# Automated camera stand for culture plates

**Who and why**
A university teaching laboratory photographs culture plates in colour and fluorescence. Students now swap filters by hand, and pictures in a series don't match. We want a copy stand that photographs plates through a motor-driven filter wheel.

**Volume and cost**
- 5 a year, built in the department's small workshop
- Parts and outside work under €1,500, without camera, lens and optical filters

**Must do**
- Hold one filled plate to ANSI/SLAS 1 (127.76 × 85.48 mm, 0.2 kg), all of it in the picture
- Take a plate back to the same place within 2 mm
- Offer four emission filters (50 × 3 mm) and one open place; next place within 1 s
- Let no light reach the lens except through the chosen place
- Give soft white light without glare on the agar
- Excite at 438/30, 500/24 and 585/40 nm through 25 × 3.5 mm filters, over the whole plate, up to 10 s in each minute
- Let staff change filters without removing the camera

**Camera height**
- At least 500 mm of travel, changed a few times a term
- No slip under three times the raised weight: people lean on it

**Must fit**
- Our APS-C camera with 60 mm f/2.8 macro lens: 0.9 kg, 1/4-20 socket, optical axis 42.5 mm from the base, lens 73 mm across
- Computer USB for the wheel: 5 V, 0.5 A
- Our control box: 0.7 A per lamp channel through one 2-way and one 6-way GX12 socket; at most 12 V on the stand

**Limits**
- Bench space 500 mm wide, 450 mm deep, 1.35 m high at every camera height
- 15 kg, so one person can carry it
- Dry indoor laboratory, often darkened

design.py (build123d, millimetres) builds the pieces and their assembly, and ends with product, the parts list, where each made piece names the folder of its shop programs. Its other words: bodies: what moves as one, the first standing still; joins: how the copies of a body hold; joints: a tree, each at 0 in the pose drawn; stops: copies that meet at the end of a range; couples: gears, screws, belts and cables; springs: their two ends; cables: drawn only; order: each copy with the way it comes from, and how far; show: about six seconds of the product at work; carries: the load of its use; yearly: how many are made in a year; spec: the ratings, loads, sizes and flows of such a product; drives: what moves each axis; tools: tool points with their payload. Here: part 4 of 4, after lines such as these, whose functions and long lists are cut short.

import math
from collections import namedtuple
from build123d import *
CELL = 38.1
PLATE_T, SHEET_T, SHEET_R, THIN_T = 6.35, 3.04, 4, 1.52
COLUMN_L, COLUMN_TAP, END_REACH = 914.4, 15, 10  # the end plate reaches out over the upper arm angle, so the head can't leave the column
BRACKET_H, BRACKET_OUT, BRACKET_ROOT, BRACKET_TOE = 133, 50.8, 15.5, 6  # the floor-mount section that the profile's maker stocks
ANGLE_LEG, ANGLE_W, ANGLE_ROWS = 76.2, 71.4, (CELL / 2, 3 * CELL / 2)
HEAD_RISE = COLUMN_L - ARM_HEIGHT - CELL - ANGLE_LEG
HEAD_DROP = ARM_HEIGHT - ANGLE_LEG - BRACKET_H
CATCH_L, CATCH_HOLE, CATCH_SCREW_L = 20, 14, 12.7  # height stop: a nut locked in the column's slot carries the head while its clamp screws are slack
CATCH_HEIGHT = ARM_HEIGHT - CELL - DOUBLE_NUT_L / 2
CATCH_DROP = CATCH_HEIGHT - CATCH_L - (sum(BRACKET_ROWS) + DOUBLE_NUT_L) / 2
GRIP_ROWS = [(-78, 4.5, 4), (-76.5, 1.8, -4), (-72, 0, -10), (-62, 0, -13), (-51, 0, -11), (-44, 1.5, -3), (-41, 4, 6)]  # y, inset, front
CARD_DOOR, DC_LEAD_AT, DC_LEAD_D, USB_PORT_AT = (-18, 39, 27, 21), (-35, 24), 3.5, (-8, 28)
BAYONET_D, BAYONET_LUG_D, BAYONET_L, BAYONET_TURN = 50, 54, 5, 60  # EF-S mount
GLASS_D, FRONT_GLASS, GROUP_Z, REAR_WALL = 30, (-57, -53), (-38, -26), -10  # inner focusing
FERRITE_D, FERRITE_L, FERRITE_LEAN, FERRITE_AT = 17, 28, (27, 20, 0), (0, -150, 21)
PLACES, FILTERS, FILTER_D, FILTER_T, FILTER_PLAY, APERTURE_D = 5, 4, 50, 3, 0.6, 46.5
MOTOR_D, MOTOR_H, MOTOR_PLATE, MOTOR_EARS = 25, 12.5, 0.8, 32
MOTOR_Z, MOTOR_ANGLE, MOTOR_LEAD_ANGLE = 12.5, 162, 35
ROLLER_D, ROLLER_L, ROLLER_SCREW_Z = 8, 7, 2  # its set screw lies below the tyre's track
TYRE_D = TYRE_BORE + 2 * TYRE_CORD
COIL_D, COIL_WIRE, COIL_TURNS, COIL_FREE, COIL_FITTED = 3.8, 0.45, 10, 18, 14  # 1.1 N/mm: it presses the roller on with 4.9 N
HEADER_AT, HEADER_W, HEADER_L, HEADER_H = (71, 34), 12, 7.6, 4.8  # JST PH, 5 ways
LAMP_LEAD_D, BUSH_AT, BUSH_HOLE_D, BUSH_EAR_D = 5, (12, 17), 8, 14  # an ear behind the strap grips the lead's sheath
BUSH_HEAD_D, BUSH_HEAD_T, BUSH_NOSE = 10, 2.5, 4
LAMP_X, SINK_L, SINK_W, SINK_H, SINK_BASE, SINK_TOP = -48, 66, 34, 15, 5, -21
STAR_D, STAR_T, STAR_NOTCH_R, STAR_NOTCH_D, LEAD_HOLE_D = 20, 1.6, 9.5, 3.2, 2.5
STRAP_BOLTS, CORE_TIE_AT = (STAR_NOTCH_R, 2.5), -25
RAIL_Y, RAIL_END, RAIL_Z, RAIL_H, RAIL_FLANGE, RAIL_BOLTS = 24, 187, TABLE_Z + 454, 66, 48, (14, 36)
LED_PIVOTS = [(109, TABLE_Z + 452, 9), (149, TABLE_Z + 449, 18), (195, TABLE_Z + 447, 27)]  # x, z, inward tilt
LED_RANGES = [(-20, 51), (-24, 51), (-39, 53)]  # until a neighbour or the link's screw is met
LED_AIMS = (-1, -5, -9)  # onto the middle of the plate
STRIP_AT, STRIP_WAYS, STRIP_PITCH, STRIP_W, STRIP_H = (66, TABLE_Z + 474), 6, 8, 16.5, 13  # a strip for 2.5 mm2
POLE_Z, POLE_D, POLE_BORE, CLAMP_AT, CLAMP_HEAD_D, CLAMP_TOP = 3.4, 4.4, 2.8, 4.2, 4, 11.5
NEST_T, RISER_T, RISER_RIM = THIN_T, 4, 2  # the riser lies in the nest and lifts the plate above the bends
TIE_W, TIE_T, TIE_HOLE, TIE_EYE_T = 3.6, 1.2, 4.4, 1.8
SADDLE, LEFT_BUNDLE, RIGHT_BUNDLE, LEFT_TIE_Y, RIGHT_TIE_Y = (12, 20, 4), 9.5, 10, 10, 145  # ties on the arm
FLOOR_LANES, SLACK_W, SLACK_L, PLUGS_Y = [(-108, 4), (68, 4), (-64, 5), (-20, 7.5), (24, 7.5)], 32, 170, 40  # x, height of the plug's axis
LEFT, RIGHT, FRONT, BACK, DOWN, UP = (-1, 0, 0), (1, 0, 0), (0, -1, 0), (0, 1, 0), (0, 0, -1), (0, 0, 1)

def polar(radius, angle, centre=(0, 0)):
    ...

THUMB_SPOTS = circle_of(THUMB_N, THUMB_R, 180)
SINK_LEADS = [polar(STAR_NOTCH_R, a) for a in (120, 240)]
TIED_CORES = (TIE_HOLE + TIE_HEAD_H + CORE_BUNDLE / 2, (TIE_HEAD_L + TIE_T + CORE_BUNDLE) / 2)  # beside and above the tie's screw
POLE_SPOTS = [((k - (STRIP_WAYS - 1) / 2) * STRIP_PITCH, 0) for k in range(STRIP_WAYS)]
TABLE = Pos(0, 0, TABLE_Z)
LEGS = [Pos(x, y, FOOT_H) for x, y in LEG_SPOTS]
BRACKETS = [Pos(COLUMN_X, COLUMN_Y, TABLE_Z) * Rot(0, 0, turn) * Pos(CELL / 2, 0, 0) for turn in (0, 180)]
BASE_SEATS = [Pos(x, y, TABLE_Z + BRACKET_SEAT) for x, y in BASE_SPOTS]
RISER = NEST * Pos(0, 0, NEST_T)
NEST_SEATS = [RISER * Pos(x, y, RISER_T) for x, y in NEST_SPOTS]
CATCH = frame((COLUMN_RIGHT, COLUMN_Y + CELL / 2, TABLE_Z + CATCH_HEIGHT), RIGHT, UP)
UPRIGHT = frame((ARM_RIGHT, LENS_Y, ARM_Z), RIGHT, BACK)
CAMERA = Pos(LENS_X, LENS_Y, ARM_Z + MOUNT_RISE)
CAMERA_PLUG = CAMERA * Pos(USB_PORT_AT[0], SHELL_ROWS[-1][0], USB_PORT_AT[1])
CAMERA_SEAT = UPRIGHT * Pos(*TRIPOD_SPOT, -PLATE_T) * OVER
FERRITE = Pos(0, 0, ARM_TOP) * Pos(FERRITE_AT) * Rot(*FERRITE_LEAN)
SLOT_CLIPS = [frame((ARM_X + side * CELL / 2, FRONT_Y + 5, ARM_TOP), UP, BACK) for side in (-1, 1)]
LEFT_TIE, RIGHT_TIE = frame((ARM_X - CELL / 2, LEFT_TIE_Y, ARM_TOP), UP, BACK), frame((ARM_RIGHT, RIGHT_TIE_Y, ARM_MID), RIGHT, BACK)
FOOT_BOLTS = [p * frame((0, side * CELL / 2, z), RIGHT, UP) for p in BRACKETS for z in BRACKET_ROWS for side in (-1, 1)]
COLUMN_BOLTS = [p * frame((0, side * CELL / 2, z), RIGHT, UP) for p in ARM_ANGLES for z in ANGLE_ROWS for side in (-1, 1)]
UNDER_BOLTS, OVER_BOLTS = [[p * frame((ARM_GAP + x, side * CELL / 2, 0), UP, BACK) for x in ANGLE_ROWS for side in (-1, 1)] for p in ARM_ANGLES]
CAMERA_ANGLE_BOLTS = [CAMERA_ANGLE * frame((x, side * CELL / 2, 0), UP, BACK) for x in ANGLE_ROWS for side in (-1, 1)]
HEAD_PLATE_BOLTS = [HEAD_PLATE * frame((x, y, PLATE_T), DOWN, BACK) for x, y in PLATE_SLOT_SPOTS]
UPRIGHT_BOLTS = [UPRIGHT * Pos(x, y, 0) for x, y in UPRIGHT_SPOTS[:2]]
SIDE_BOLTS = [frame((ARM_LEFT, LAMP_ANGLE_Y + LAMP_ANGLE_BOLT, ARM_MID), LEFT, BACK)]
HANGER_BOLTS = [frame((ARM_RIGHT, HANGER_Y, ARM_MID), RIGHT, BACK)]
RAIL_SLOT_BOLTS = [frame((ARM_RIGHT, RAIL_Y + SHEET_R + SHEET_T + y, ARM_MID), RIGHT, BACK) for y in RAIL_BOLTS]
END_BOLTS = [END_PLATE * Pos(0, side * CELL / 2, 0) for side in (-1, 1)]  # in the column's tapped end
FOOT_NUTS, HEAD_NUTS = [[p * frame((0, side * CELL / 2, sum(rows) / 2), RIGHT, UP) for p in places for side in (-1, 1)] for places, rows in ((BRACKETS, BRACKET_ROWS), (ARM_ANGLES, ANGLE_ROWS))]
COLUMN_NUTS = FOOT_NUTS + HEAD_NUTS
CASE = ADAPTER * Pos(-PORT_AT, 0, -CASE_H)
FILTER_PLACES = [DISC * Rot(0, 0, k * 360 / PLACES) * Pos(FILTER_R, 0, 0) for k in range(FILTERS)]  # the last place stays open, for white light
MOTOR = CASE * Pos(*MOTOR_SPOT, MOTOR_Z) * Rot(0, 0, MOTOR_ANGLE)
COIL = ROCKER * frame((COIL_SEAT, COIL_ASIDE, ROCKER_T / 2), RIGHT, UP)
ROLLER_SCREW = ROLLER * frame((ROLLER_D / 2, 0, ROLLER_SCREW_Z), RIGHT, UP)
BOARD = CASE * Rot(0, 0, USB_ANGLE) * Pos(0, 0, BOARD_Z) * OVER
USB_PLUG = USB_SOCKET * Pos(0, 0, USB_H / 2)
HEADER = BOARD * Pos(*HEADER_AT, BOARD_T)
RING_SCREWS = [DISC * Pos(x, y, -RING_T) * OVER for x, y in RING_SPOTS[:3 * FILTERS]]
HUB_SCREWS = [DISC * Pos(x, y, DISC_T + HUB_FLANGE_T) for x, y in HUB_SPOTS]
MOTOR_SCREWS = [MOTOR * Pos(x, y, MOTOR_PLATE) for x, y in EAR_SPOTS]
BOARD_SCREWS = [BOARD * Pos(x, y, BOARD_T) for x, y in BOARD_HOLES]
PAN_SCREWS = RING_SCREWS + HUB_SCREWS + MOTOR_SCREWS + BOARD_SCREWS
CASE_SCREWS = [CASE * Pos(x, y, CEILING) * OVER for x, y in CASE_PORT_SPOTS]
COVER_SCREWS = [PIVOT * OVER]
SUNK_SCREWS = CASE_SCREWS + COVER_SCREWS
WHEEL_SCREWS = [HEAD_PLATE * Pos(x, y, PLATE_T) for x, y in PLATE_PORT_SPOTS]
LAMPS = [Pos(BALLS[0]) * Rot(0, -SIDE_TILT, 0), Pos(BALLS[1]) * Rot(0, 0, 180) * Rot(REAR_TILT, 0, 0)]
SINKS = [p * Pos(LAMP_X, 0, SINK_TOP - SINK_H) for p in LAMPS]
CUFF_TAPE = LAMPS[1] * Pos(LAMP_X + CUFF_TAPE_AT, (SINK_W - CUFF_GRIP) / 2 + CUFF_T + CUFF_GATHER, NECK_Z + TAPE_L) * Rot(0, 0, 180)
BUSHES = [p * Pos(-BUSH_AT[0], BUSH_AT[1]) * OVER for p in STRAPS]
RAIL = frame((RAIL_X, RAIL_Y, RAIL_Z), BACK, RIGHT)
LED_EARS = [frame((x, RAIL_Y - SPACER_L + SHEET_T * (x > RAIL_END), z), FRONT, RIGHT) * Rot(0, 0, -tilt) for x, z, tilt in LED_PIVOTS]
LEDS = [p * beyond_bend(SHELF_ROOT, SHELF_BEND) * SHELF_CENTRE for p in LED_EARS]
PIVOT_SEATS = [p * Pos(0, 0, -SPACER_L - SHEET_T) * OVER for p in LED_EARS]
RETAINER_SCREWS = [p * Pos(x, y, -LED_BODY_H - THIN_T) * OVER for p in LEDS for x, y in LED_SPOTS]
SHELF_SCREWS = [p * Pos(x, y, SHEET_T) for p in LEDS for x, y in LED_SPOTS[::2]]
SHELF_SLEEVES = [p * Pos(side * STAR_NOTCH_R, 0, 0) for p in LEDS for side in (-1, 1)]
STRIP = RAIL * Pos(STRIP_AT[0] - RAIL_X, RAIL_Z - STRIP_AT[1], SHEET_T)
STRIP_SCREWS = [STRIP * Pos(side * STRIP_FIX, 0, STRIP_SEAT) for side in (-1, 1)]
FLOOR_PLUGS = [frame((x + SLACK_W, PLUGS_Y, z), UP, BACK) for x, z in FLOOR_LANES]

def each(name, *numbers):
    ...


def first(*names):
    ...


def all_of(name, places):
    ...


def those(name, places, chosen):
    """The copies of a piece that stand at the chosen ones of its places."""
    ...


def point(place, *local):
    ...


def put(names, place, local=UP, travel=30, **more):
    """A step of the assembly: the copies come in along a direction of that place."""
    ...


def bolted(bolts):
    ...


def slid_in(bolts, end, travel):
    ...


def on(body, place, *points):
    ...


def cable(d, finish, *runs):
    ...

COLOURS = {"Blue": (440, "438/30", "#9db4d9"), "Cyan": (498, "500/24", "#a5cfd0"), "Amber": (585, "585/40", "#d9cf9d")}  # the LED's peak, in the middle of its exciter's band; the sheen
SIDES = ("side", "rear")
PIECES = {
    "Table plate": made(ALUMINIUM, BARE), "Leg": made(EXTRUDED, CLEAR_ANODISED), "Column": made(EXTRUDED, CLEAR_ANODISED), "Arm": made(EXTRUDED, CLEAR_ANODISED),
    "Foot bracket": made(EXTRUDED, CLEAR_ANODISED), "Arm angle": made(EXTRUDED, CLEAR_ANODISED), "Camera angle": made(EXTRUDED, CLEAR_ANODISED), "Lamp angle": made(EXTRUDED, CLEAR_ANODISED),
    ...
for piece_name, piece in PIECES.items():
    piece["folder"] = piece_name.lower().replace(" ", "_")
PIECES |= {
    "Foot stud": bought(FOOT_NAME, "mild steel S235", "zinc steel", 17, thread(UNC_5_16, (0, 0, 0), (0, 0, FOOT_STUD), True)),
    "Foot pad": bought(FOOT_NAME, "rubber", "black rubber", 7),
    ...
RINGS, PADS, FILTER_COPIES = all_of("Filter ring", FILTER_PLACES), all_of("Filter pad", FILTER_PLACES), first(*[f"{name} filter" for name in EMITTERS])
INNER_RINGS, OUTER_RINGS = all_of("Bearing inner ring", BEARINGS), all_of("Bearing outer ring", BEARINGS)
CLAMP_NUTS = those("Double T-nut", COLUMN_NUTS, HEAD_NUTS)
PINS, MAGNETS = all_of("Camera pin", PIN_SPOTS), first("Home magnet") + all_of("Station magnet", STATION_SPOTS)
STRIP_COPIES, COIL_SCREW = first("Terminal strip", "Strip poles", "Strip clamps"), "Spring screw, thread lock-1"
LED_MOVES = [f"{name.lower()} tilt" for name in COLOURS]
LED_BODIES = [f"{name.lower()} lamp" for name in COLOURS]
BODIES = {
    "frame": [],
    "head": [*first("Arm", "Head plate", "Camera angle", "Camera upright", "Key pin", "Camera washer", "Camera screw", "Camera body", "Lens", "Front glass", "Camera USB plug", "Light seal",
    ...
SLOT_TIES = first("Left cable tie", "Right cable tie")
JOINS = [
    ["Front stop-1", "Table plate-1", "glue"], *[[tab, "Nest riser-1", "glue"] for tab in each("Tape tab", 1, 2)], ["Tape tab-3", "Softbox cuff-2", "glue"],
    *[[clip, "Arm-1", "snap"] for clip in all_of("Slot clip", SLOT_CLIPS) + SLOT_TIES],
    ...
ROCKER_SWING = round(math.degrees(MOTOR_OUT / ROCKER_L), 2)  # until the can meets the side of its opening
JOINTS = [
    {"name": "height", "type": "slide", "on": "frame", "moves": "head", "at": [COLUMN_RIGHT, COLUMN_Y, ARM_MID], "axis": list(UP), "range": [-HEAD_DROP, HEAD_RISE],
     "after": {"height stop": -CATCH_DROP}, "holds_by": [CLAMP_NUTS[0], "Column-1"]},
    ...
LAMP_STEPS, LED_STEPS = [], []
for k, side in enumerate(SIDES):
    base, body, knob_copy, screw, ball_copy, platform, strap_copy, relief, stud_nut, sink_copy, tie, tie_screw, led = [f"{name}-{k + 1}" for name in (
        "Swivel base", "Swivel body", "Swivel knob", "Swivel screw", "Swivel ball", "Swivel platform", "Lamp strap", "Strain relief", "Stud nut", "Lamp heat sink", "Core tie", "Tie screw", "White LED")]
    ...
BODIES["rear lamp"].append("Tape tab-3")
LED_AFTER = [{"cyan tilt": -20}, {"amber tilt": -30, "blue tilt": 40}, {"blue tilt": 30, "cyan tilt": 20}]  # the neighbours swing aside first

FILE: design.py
for k, colour in enumerate(COLOURS):
    bracket_copy, nut, spacer, washer, spring, screw, collimator, body, cushion, retainer_copy = [f"{name}-{k + 1}" for name in (
        "LED bracket", "Clinch nut", "Pivot spacer", "Pivot washer", "Pivot spring", "Pivot screw", "Collimator", "LED body", "Exciter O-ring", "Filter retainer")]
    led, exciter_copy = first(f"{colour} LED", f"{colour} exciter")
    shelf_screws, retainer_screws = all_of("Shelf screw", SHELF_SCREWS)[2 * k:2 * k + 2], all_of("Retainer screw", RETAINER_SCREWS)[4 * k:4 * k + 4]
    bushes = all_of("Shelf grommet", SHELF_SLEEVES)[2 * k:2 * k + 2]
    BODIES[LED_BODIES[k]] = [bracket_copy, nut, spacer, washer, spring, screw, collimator, body, cushion, retainer_copy, led, exciter_copy, *bushes, *shelf_screws, *retainer_screws]
    JOINS += [[nut, bracket_copy, "press"],  # clinched: the sheet flows into the nut's undercut
              [led, bracket_copy, "glue"], [collimator, led, "glue"], *[[bush, bracket_copy, "press"] for bush in bushes]]  # thermal adhesive under the star
    JOINTS.append({"name": LED_MOVES[k], "type": "hinge", "on": "head", "moves": LED_BODIES[k], "at": point(PIVOT_SEATS[k], 0, 0, -SHEET_T), "axis": list(BACK), "range": list(LED_RANGES[k]),
                   "after": LED_AFTER[k], "holds_by": [spacer, "Rail link-1" if LED_PIVOTS[k][0] > RAIL_END else "LED rail-1"]})
    LED_STEPS[:0] = [
        {"group": LED_BODIES[k], "steps": [
            {"put": [bracket_copy]}, put([nut], LED_EARS[k], UP, 10), *[put([copy], LEDS[k], DOWN) for copy in (led, collimator, body)], put(shelf_screws, LEDS[k]),
            put(bushes, LEDS[k]), *[put([copy], LEDS[k], DOWN) for copy in (cushion, exciter_copy, retainer_copy)], put(retainer_screws, LEDS[k], DOWN)]},
        *[put([copy], PIVOT_SEATS[k]) for copy in (washer, spring, screw)], put([spacer], LED_EARS[k]), put([f"@{LED_BODIES[k]}"], LED_EARS[k], UP, 70)]

# The screws of the hub, the roller, the motor and its arm are set with thread lock.
# With the cover and the knurled nut off, the disc slides off its axle, and the filters are changed on the bench, seats upward.
WHEEL_STEPS = [
    {"group": "disc", "steps": [
        {"put": ["Hub-1"]}, put([INNER_RINGS[0], OUTER_RINGS[0]], CASE, DOWN), put([INNER_RINGS[1], OUTER_RINGS[1]], CASE, DOWN),
        put(["Filter disc-1"], CASE, DOWN), put(those("Pan screw", PAN_SCREWS, HUB_SCREWS), CASE), put(MAGNETS, CASE), {"put": ["Rim tyre-1"], "in_place": "opened"},
        put(PADS, CASE, DOWN), put(FILTER_COPIES, CASE, DOWN), put(RINGS, CASE, DOWN), put(those("Pan screw", PAN_SCREWS, RING_SCREWS), CASE, DOWN)]},
    {"group": "motor", "steps": [
        {"put": first("Wheel stepper", "Stepper shaft")}, put(["Drive roller-1"], CASE, DOWN), put(["Roller screw-1"], ROLLER_SCREW), put(["Motor arm-1"], CASE, DOWN),
        put(those("Pan screw", PAN_SCREWS, MOTOR_SCREWS), CASE)]},
    {"group": "board", "steps": [
        {"put": ["Wheel board-1"]}, put(first("USB socket", "Motor header"), BOARD), {"put": ["Socket seal-1"], "in_place": "wound"}, put(["Motor plug-1"], HEADER, BACK, 10)]},
    {"group": "wheel", "steps": [
        {"put": ["Wheel housing-1"]}, put(["Port adapter-1"], CASE), put(those("Case screw", SUNK_SCREWS, CASE_SCREWS), CASE, DOWN), put(["Axle-1"], CASE, DOWN), put(["Axle screw, thread lock-1"], CASE),
        put(["@motor"], CASE, DOWN, 40), put(["Shoulder screw-1"], CASE, DOWN), put(["@board"], CASE, DOWN), put(those("Pan screw", PAN_SCREWS, BOARD_SCREWS), CASE, DOWN),
        put(["@disc"], CASE, DOWN), put(["Axle nut-1"], CASE, DOWN), put(["Motor spring-1"], COIL), put([COIL_SCREW], COIL), put(["Motor seal-1"], CASE),
        put(["Wheel cover-1"], CASE, DOWN), put(all_of("Thumb screw", THUMB_SPOTS) + those("Case screw", SUNK_SCREWS, COVER_SCREWS), CASE, DOWN)]},
]
RAIL_STEPS = [{"group": "rail", "steps": [
    {"put": ["LED rail-1"]}, put(["Rail link-1"], RAIL), put(["Link screw-1"], RAIL, DOWN), put(["Link nut-1"], RAIL), put(STRIP_COPIES, RAIL), put(all_of("Strip screw", STRIP_SCREWS), RAIL), *LED_STEPS]}]
HEAD_STEPS = [{"group": "head", "steps": [
    {"put": ["Arm-1"]}, slid_in(UNDER_BOLTS + OVER_BOLTS + HANGER_BOLTS + RAIL_SLOT_BOLTS, BACK, 130), slid_in(CAMERA_ANGLE_BOLTS + HEAD_PLATE_BOLTS + UPRIGHT_BOLTS + SIDE_BOLTS, FRONT, 130),
    put(["Arm angle-1"], TABLE, DOWN), put(["Arm angle-2"], TABLE), *bolted(COLUMN_BOLTS), put(CLAMP_NUTS, TABLE, LEFT), *bolted(UNDER_BOLTS + OVER_BOLTS),
    put(["Head plate-1"], TABLE, DOWN), *bolted(HEAD_PLATE_BOLTS), put(["Key pin-1"], TABLE, DOWN), put(["Camera angle-1"], TABLE), *bolted(CAMERA_ANGLE_BOLTS),
    put(["Camera upright-1"], UPRIGHT), *bolted(UPRIGHT_BOLTS), put(each("Upright screw", 1, 2), UPRIGHT), put(each("Upright nut", 1, 2), UPRIGHT, DOWN), put(PINS, UPRIGHT),
    put(["Lamp angle-1"], TABLE, LEFT), *bolted(SIDE_BOLTS), put(["Lamp hanger-1"], TABLE, RIGHT), *bolted(HANGER_BOLTS), put(all_of("Slot clip", SLOT_CLIPS), TABLE),
    put(SLOT_TIES[:1], LEFT_TIE), put(SLOT_TIES[1:], RIGHT_TIE)]}]
ORDER = [
    {"put": all_of("Leg", LEGS)}, *[put([f"Foot stud-{k}", f"Foot pad-{k}"], TABLE, DOWN) for k in range(1, len(LEGS) + 1)], put(["Table plate-1"], TABLE), put(each("Leg screw", 1, 3, 4), TABLE, UP, 50),
    {"group": "column", "steps": [
        {"put": ["Column-1"]}, put(those("Double T-nut", COLUMN_NUTS, FOOT_NUTS), TABLE, DOWN, BRACKET_H), *[put([f"Foot bracket-{k + 1}"], p, RIGHT) for k, p in enumerate(BRACKETS)], *bolted(FOOT_BOLTS)]},
    put(["@column"], TABLE), put(all_of("Base washer", BASE_SEATS) + ["Leg washer-1"], TABLE), put(all_of("Base screw", BASE_SEATS) + ["Leg screw-2"], TABLE, UP, 50),
    put(["Nest-1"], TABLE), put(["Nest riser-1"], TABLE), *[put(all_of(name, NEST_SEATS), TABLE) for name in ("Nest washer", "Nest screw")], put(first("Front stop") + each("Tape tab", 1, 2), TABLE, FRONT),
    put(["Height stop-1"], TABLE, UP, COLUMN_L - CATCH_HEIGHT + 2 * CATCH_L), put(["Height stop screw-1"], CATCH),
    *HEAD_STEPS, put(["@head"], TABLE, UP, HEAD_RISE + CELL + 2 * ANGLE_LEG + 10), put(["End plate-1"], TABLE), *bolted(END_BOLTS),
    *WHEEL_STEPS, put(["@wheel"], TABLE, DOWN), put(all_of("Wheel screw", WHEEL_SCREWS), TABLE), put(["Light seal-1"], TABLE),
    *RAIL_STEPS, put(["@rail"], TABLE, RIGHT, 60), *[put(all_of(name, RAIL_SLOT_BOLTS), TABLE, RIGHT) for name in ("Rail washer", "Rail screw")], *LAMP_STEPS, put(["Tape tab-3"], CUFF_TAPE, FRONT, 10),
    {"group": "camera", "steps": [{"put": first("Camera body", "Camera screen", "Camera display")},
                                  put(first("Lens", "Focus ring", "Front glass", "Focus group"), CAMERA, DOWN, 40, turn={"at": point(CAMERA), "axis": list(UP), "angle": BAYONET_TURN})]},
    put(["@camera"], TABLE, RIGHT, 90), put(["Camera washer-1"], CAMERA_SEAT), put(["Camera screw-1"], CAMERA_SEAT),
    put(["Camera USB plug-1"], TABLE, BACK), put(["Wheel USB plug-1"], USB_PLUG, RIGHT, 15), put(["Ferrite-1"], TABLE, FRONT),
    put(each("Computer plug", 1, 2) + first("Camera supply plug", "Side lamp plug", "Lamp plug"), TABLE, BACK, 130),
]


def to_plug(k, d, *points):
    """A cable's way down behind the table, through its slack loop and into its plug."""
    floor, turn, bend = d / 2 - FLOOR_LANES[k][1], SLACK_W / 2, SLACK_W / 2 - SLACK_L
    loop = [(100, SLACK_W), (98, SLACK_W), (bend + 1, SLACK_W), *[polar(turn, angle, (bend, turn)) for angle in range(90, 271, 30)], (bend + 1, 0), (-52, 0), (-50, 0)]
    return on("frame", TABLE, *points) + on("frame", FLOOR_PLUGS[k], *[(x, y, floor) for x, y in loop], (-5, 0, 0), (0, 0, 0))


def terminal(way_number, side, *outward):
    """A wire's end in the terminal strip: side 1 is its lower row, -1 its upper."""
    return on("head", STRIP, *[(POLE_SPOTS[way_number][0], side * (STRIP_W / 2 + out), POLE_Z) for out in outward])


def shelf_lead(k, side, shift=0):
    """A wire's way through a shelf and the notch of its star."""
    return on(LED_BODIES[k], LEDS[k], *[(side * STAR_NOTCH_R, shift * COMMON / 2, z) for z in (7, SHEET_T, -STAR_T)])


def tied(place, bundle, across, up, sense=1):
    """A cable's way through a tie on the arm, off the bundle's centre."""
    return on("head", place, *[(sense * x, across, SADDLE[2] + bundle / 2 + up) for x in (-TIE_W, TIE_W)])


def lamp_lead(k):
    """The sheath's way from its end over the lamp and through the strain relief."""
    body = f"{SIDES[k]} lamp"
    return (on(body, SINKS[k], SHEATH_END, (-38, 0, 41)) + on(body, LAMPS[k], (-79, 4, 15), (-62, 9, 18))
            + on(body, BUSHES[k], *[(0, 0, z) for z in (-18, -SHEET_T - BUSH_NOSE, BUSH_HEAD_T, 8)]))


def lamp_core(k, side):
    """One core's way from the sheath's end, through the tie, to the star."""
    (x, y), tie_y, tie_z = SINK_LEADS[side], TIED_CORES[0], SINK_H + TIED_CORES[1] + (side - 0.5) * CORE
    return on(f"{SIDES[k]} lamp", SINKS[k], (SHEATH_END[0] + (0.5 - side) * CORE, 0, SHEATH_END[2]), (-37.5 - side, 2, 31), (-33, tie_y - 2.5, tie_z + 3), (CORE_TIE_AT - TIE_W / 2, tie_y, tie_z),
              (CORE_TIE_AT + TIE_W / 2, tie_y, tie_z), *[[(-14, 9.5, 17.5), (-7, y, 12)], [(-16, 6.5, 21.5), (-10, -3, 20), (-5.5, y, 13)]][side], (x, y, SINK_BASE), (x, y, -STAR_T))


SHEATH_END, CORE, COMMON = (-38, 0, 37), 1.3, 1.5

CABLES = [
    cable(4.5, "black rubber", on("head", USB_PLUG, (40, 0, 0), (44, 0, 0)),
          on("head", TABLE, (-129, -160, 416), (-138, -162, 432), (-133, -160, 449), (-115, -157, 458), (-93, -152, 460), (-75, -143, 461), (-67, -124, 467), (-66, -95, 477), (-64, -50, 479), (-49, -15, 480.5)),
          tied(LEFT_TIE, LEFT_BUNDLE, 0.1, -2.5), on("head", TABLE, (-56, 38, 480), (-88, 55, 468), (-122, 76, 444), (-145, 125, 413), (-162, 180, 362)),
          to_plug(0, 4.5, (-161, 185, 268), (-148, 185, 206), (-133, 185, 81), (-120, 184, -40), (-110, 180, -130), (-108, 165, -163))),
    cable(LAMP_LEAD_D, "grey plastic", lamp_lead(0), on("head", TABLE, (-106, -87, 467), (-93, -80, 478), (-78, -60, 480), (-64, -34, 484), (-49, -12, 486)), tied(LEFT_TIE, LEFT_BUNDLE, 0.8, 2.1),
          on("head", TABLE, (-56, 30, 486), (-86, 42, 474), (-113, 60, 445), (-134, 115, 408), (-152, 170, 356)),
          to_plug(3, 5, (-145, 175, 278), (-124, 175, 200), (-64, 175, 51), (-48, 175, 5), (-36, 177, -70), (-23, 177, -132), (-20, 164, -164))),
    cable(DC_LEAD_D, "black rubber", on("head", CAMERA, (DC_LEAD_AT[0], GRIP_ROWS[0][0] + 0.8, DC_LEAD_AT[1]), (DC_LEAD_AT[0] - 3, GRIP_ROWS[0][0] - 2, DC_LEAD_AT[1] - 0.5)),
          on("head", TABLE, (16, -172, 526), (9, -164, 516)), on("ferrite", FERRITE, (0, 0, FERRITE_L / 2 + 1), (0, 0, FERRITE_L / 2), (0, 0, -FERRITE_L / 2), (0, 0, -FERRITE_L / 2 - 1)),
          on("head", TABLE, (-12, -137, 478), (-22, -128, 481), (-25, -112, 484), (-25, -55, 483), (-36, -15, 483)), tied(LEFT_TIE, LEFT_BUNDLE, -3, 0.3),
          on("head", TABLE, (-47, 41, 483), (-70, 59, 480), (-100, 72, 470), (-118, 110, 440), (-122, 158, 402), (-124, 168, 365)),
          to_plug(2, DC_LEAD_D, (-131, 168, 324), (-123, 168, 273), (-122, 168, 170), (-130, 168, 88), (-145, 168, 55), (-150, 168, 10), (-120, 170, -70), (-76, 172, -130), (-65, 162, -163))),
    cable(4, "black rubber", on("head", CAMERA_PLUG, (0, 20, 0), (0, 26, 0)), on("head", TABLE, (51, 25, 530), (41, 65, 505), (31, 98, 474), (24, 126, 460)),
          tied(RIGHT_TIE, RIGHT_BUNDLE, 3, 0), on("head", TABLE, (22, 165, 457), (23, 182, 444), (30, 186, 418), (38, 178, 380)),
          to_plug(1, 4, (38, 175, 308), (34, 175, 246), (48, 175, 174), (68, 175, 118), (70, 175, 0), (66, 177, -127), (68, 164, -164))),
    cable(5, "white plastic", on("head", TABLE, (66, 42, 446), (64, 50, 443), (48, 72, 446), (32, 103, 452), (22, 128, 454)), tied(RIGHT_TIE, RIGHT_BUNDLE, -1, -2.5),
          on("head", TABLE, (16, 165, 453), (-2, 180, 451), (-30, 186, 445), (-62, 190, 425), (-69, 190, 392), (-57, 190, 358)),
          to_plug(4, 5, (-44, 190, 310), (-37, 190, 247), (-21, 190, 158), (-37, 190, 80), (-54, 190, 9), (-40, 190, -65), (8, 188, -128), (23, 168, -163))),
    cable(LAMP_LEAD_D, "grey plastic", lamp_lead(1), on("head", TABLE, (43, 107, 433), (38, 123, 436), (46, 143, 440), (62, 166, 445), (63, 188, 449), (47, 196, 452), (33, 184, 453), (28, 163, 454)),
          tied(RIGHT_TIE, RIGHT_BUNDLE, -1, 2.5, -1), on("head", TABLE, (28, 126, 455), (39, 100, 462), (48, 76, 482), (52, 58, 496), (52, 45, 499))),
    *[cable(CORE, f"{colour} plastic", terminal(n, 1, -4, 0, 3), on("head", TABLE, (66 + (n - 2.5) * 4, 34, 452), (66 + (n - 2.5) * 0.6, 42, 446)))
      for n, colour in enumerate(("brown", "blue", "black", "green", "yellow", "red"))],
    *[cable(CORE, f"{colour} plastic", terminal(n, -1, -4, 0, 5), on("head", TABLE, (48 + 5 * n, 35, 496), (51 + 2 * n, 45, 499))) for n, colour in enumerate(("red", "black"))],
    *[cable(CORE, f"{colour} plastic", lamp_core(k, side)) for k in range(len(SIDES)) for side, colour in enumerate(("red", "black"))],
    cable(COMMON, "black plastic", terminal(2, -1, -4, 0, 3), on("head", TABLE, (66, 24, 493), (76, 14, 490), (98, 4, 474), (110, -9, 461)), shelf_lead(0, -1, -1)),
    cable(COMMON, "black plastic", shelf_lead(0, -1, 1)[::-1], on(LED_BODIES[0], TABLE, (119, -16, 457), (135, -18, 462)), on(LED_BODIES[1], TABLE, (156, -16, 458), (166, -13, 449)), shelf_lead(1, 1, -1)),
    cable(COMMON, "black plastic", shelf_lead(1, 1, 1)[::-1], on(LED_BODIES[1], TABLE, (174, -12, 451), (189, -14, 460)), on(LED_BODIES[2], TABLE, (206, -12, 456), (213, -9, 445)), shelf_lead(2, 1)),
    cable(CORE, "green plastic", terminal(3, -1, -4, 0, 3), on("head", TABLE, (73, 24, 492), (84, 15, 489), (108, 4, 475), (126, -5, 461)), shelf_lead(0, 1)),
    cable(CORE, "yellow plastic", terminal(4, -1, -4, 0, 3), on("head", TABLE, (81, 24, 492), (92, 15, 488), (112, 4, 479), (135, -2, 467), (151, -9, 456)), shelf_lead(1, -1)),
    cable(CORE, "red plastic", terminal(5, -1, -4, 0, 3), on("head", TABLE, (89, 24, 492), (100, 15, 488), (120, 6, 481), (150, 2, 475), (182, 0, 472), (198, -6, 458)), shelf_lead(2, -1)),
    *[cable(0.9, f"{colour} plastic", on("motor arm", MOTOR * Rot(0, 0, MOTOR_LEAD_ANGLE), (MOTOR_D / 2 + 2.5, 1.3 * n, 3.3), (MOTOR_D / 2 + 4, 1.3 * n, 3.3)),
            on("head", TABLE, (-75 + n, -47 - n / 3, 416.5), (-76 + n, -58, 415), (-79 + 1.4 * n, -73 + n / 2, 414)), on("head", HEADER, (-2 * n, HEADER_L / 2 + 4, HEADER_H / 2), (-2 * n, HEADER_L / 2 + 2, HEADER_H / 2)))
      for n, colour in zip(range(-2, 3), ("red", "orange", "yellow", "brown", "black"))],
]

WHEEL_RATIO, WHEEL_STEP = TYRE_D / ROLLER_D, 360 / PLACES
MOTOR_TORQUES, DRIVER_SHARE, ROLLER_SHARE = (0.0075, 0.012), 0.8, 0.85  # N m running and holding at 5 V; the driver drops 1 V; the roller's losses
WHEEL_RATED, WHEEL_PEAK = [round(torque * DRIVER_SHARE * ROLLER_SHARE * WHEEL_RATIO, 3) for torque in MOTOR_TORQUES]
EXPOSURES = [move for k in range(1, PLACES + 1) for move in ({"move": {"filter wheel": k * WHEEL_STEP}, "seconds": 0.8}, {"light": True, "seconds": 0.2})]

product = {
    "name": "Automated camera imaging stand",
    "yearly": 5,
    "pieces": PIECES,
    "bodies": BODIES,
    "joins": JOINS,
    "joints": JOINTS,
    "stops": [{"joint": "height", "at": -HEAD_DROP, "between": ["Arm angle-1", "Foot bracket-1"]}, {"joint": "height", "at": HEAD_RISE, "between": ["Arm angle-2", "End plate-1"]},
              {"joint": "height stop", "at": -CATCH_DROP, "between": ["Height stop-1", "Double T-nut-2"]}, {"joint": "height stop", "at": HEAD_RISE, "between": ["Height stop-1", "Double T-nut-5"]},
              {"joint": "motor swing", "at": 0, "between": ["Drive roller-1", "Rim tyre-1"]}, {"joint": "motor swing", "at": ROCKER_SWING, "between": ["Wheel stepper-1", "Wheel housing-1"]},
              {"joint": "focus", "at": FRONT_GLASS[1] - GROUP_Z[0], "between": ["Focus group-1", "Front glass-1"]}, {"joint": "focus", "at": REAR_WALL - GROUP_Z[1], "between": ["Focus group-1", "Lens-1"]}],
    "springs": [{"copy": "Motor spring-1", "from": ["motor arm", point(COIL)], "to": ["head", point(COIL, 0, 0, COIL_FITTED)]}],
    "couples": [{"follows": "roller", "drive": "filter wheel", "between": ["Drive roller-1", "Rim tyre-1"], "friction": True}],
    "drives": [{"joint": "filter wheel", "by": ["Wheel stepper-1", "Stepper shaft-1"], "rated": WHEEL_RATED, "peak": WHEEL_PEAK, "speed": 90},
               {"joint": "focus", "by": ["Lens-1", "Focus group-1"], "rated": 1, "peak": 2, "speed": 40}],  # the lens's own motor, cam and stops; its figures are estimates
    "tools": [{"on": "Filter disc-1", "at": point(FILTER_PLACES[0], 0, 0, FILTER_T), "payload_kg": 0.015}, {"on": "Nest riser-1", "at": point(RISER, 0, 0, RISER_T), "payload_kg": 0.2}],  # a filter; a filled plate
    "carries": [{"on": ["Nest riser-1"], "newtons": 2}],
    # The control box (12 V supply, fuse, main switch, five LED drivers), the camera's adapter and the computer stand apart; the cables end at their plugs.
    # Nothing on the stand carries more than 12 V.
    # Wheel: 5 V 0.5 A from the computer's USB port, Computer plug-1, USB socket, fuse and controller on the wheel board; its ULN2003 feeds the stepper's
    #   four coils (two at a time, 0.2 A each) through the motor header and five leads; two Hall switches on the board read the station
    #   and home magnets, and each move ends on the station's magnet.
    # Camera: 7.4 V 2 A from its mains adapter through the camera supply plug and the ferrite; shutter, focus and images go by USB, Computer plug-2.
    # Side lamp: 0.7 A from its driver through the side lamp plug and two cores.
    # Rear lamp, blue, cyan and amber LEDs: 0.7 A each from their drivers through the lamp plug, six cores and the terminal strip (two ways for the rear lamp,
    #   one common anode, three cathodes).
    "cables": CABLES,
    "order": ORDER,
    "show": [
        {"move": {"height": 90, "screen": 50, "side pan": -25, "rear aim.turn": -15, "amber tilt": -25, "cyan tilt": -15, "blue tilt": 15}, "seconds": 1},
        {"move": {"height": 0, "screen": 0, "side pan": 0, "rear aim.turn": 0, **dict(zip(LED_MOVES, LED_AIMS)), "hand focus": 120, "focus": 8}, "seconds": 1},
        *EXPOSURES],
    "spec": {"size": [392, 335, 1102], "grams": 13300, "volts": 12, "watts": 20, "mates": [["Camera body-1", "1/4-20"]], "loads": [{"joint": "height", "newtons": 165}]},
}
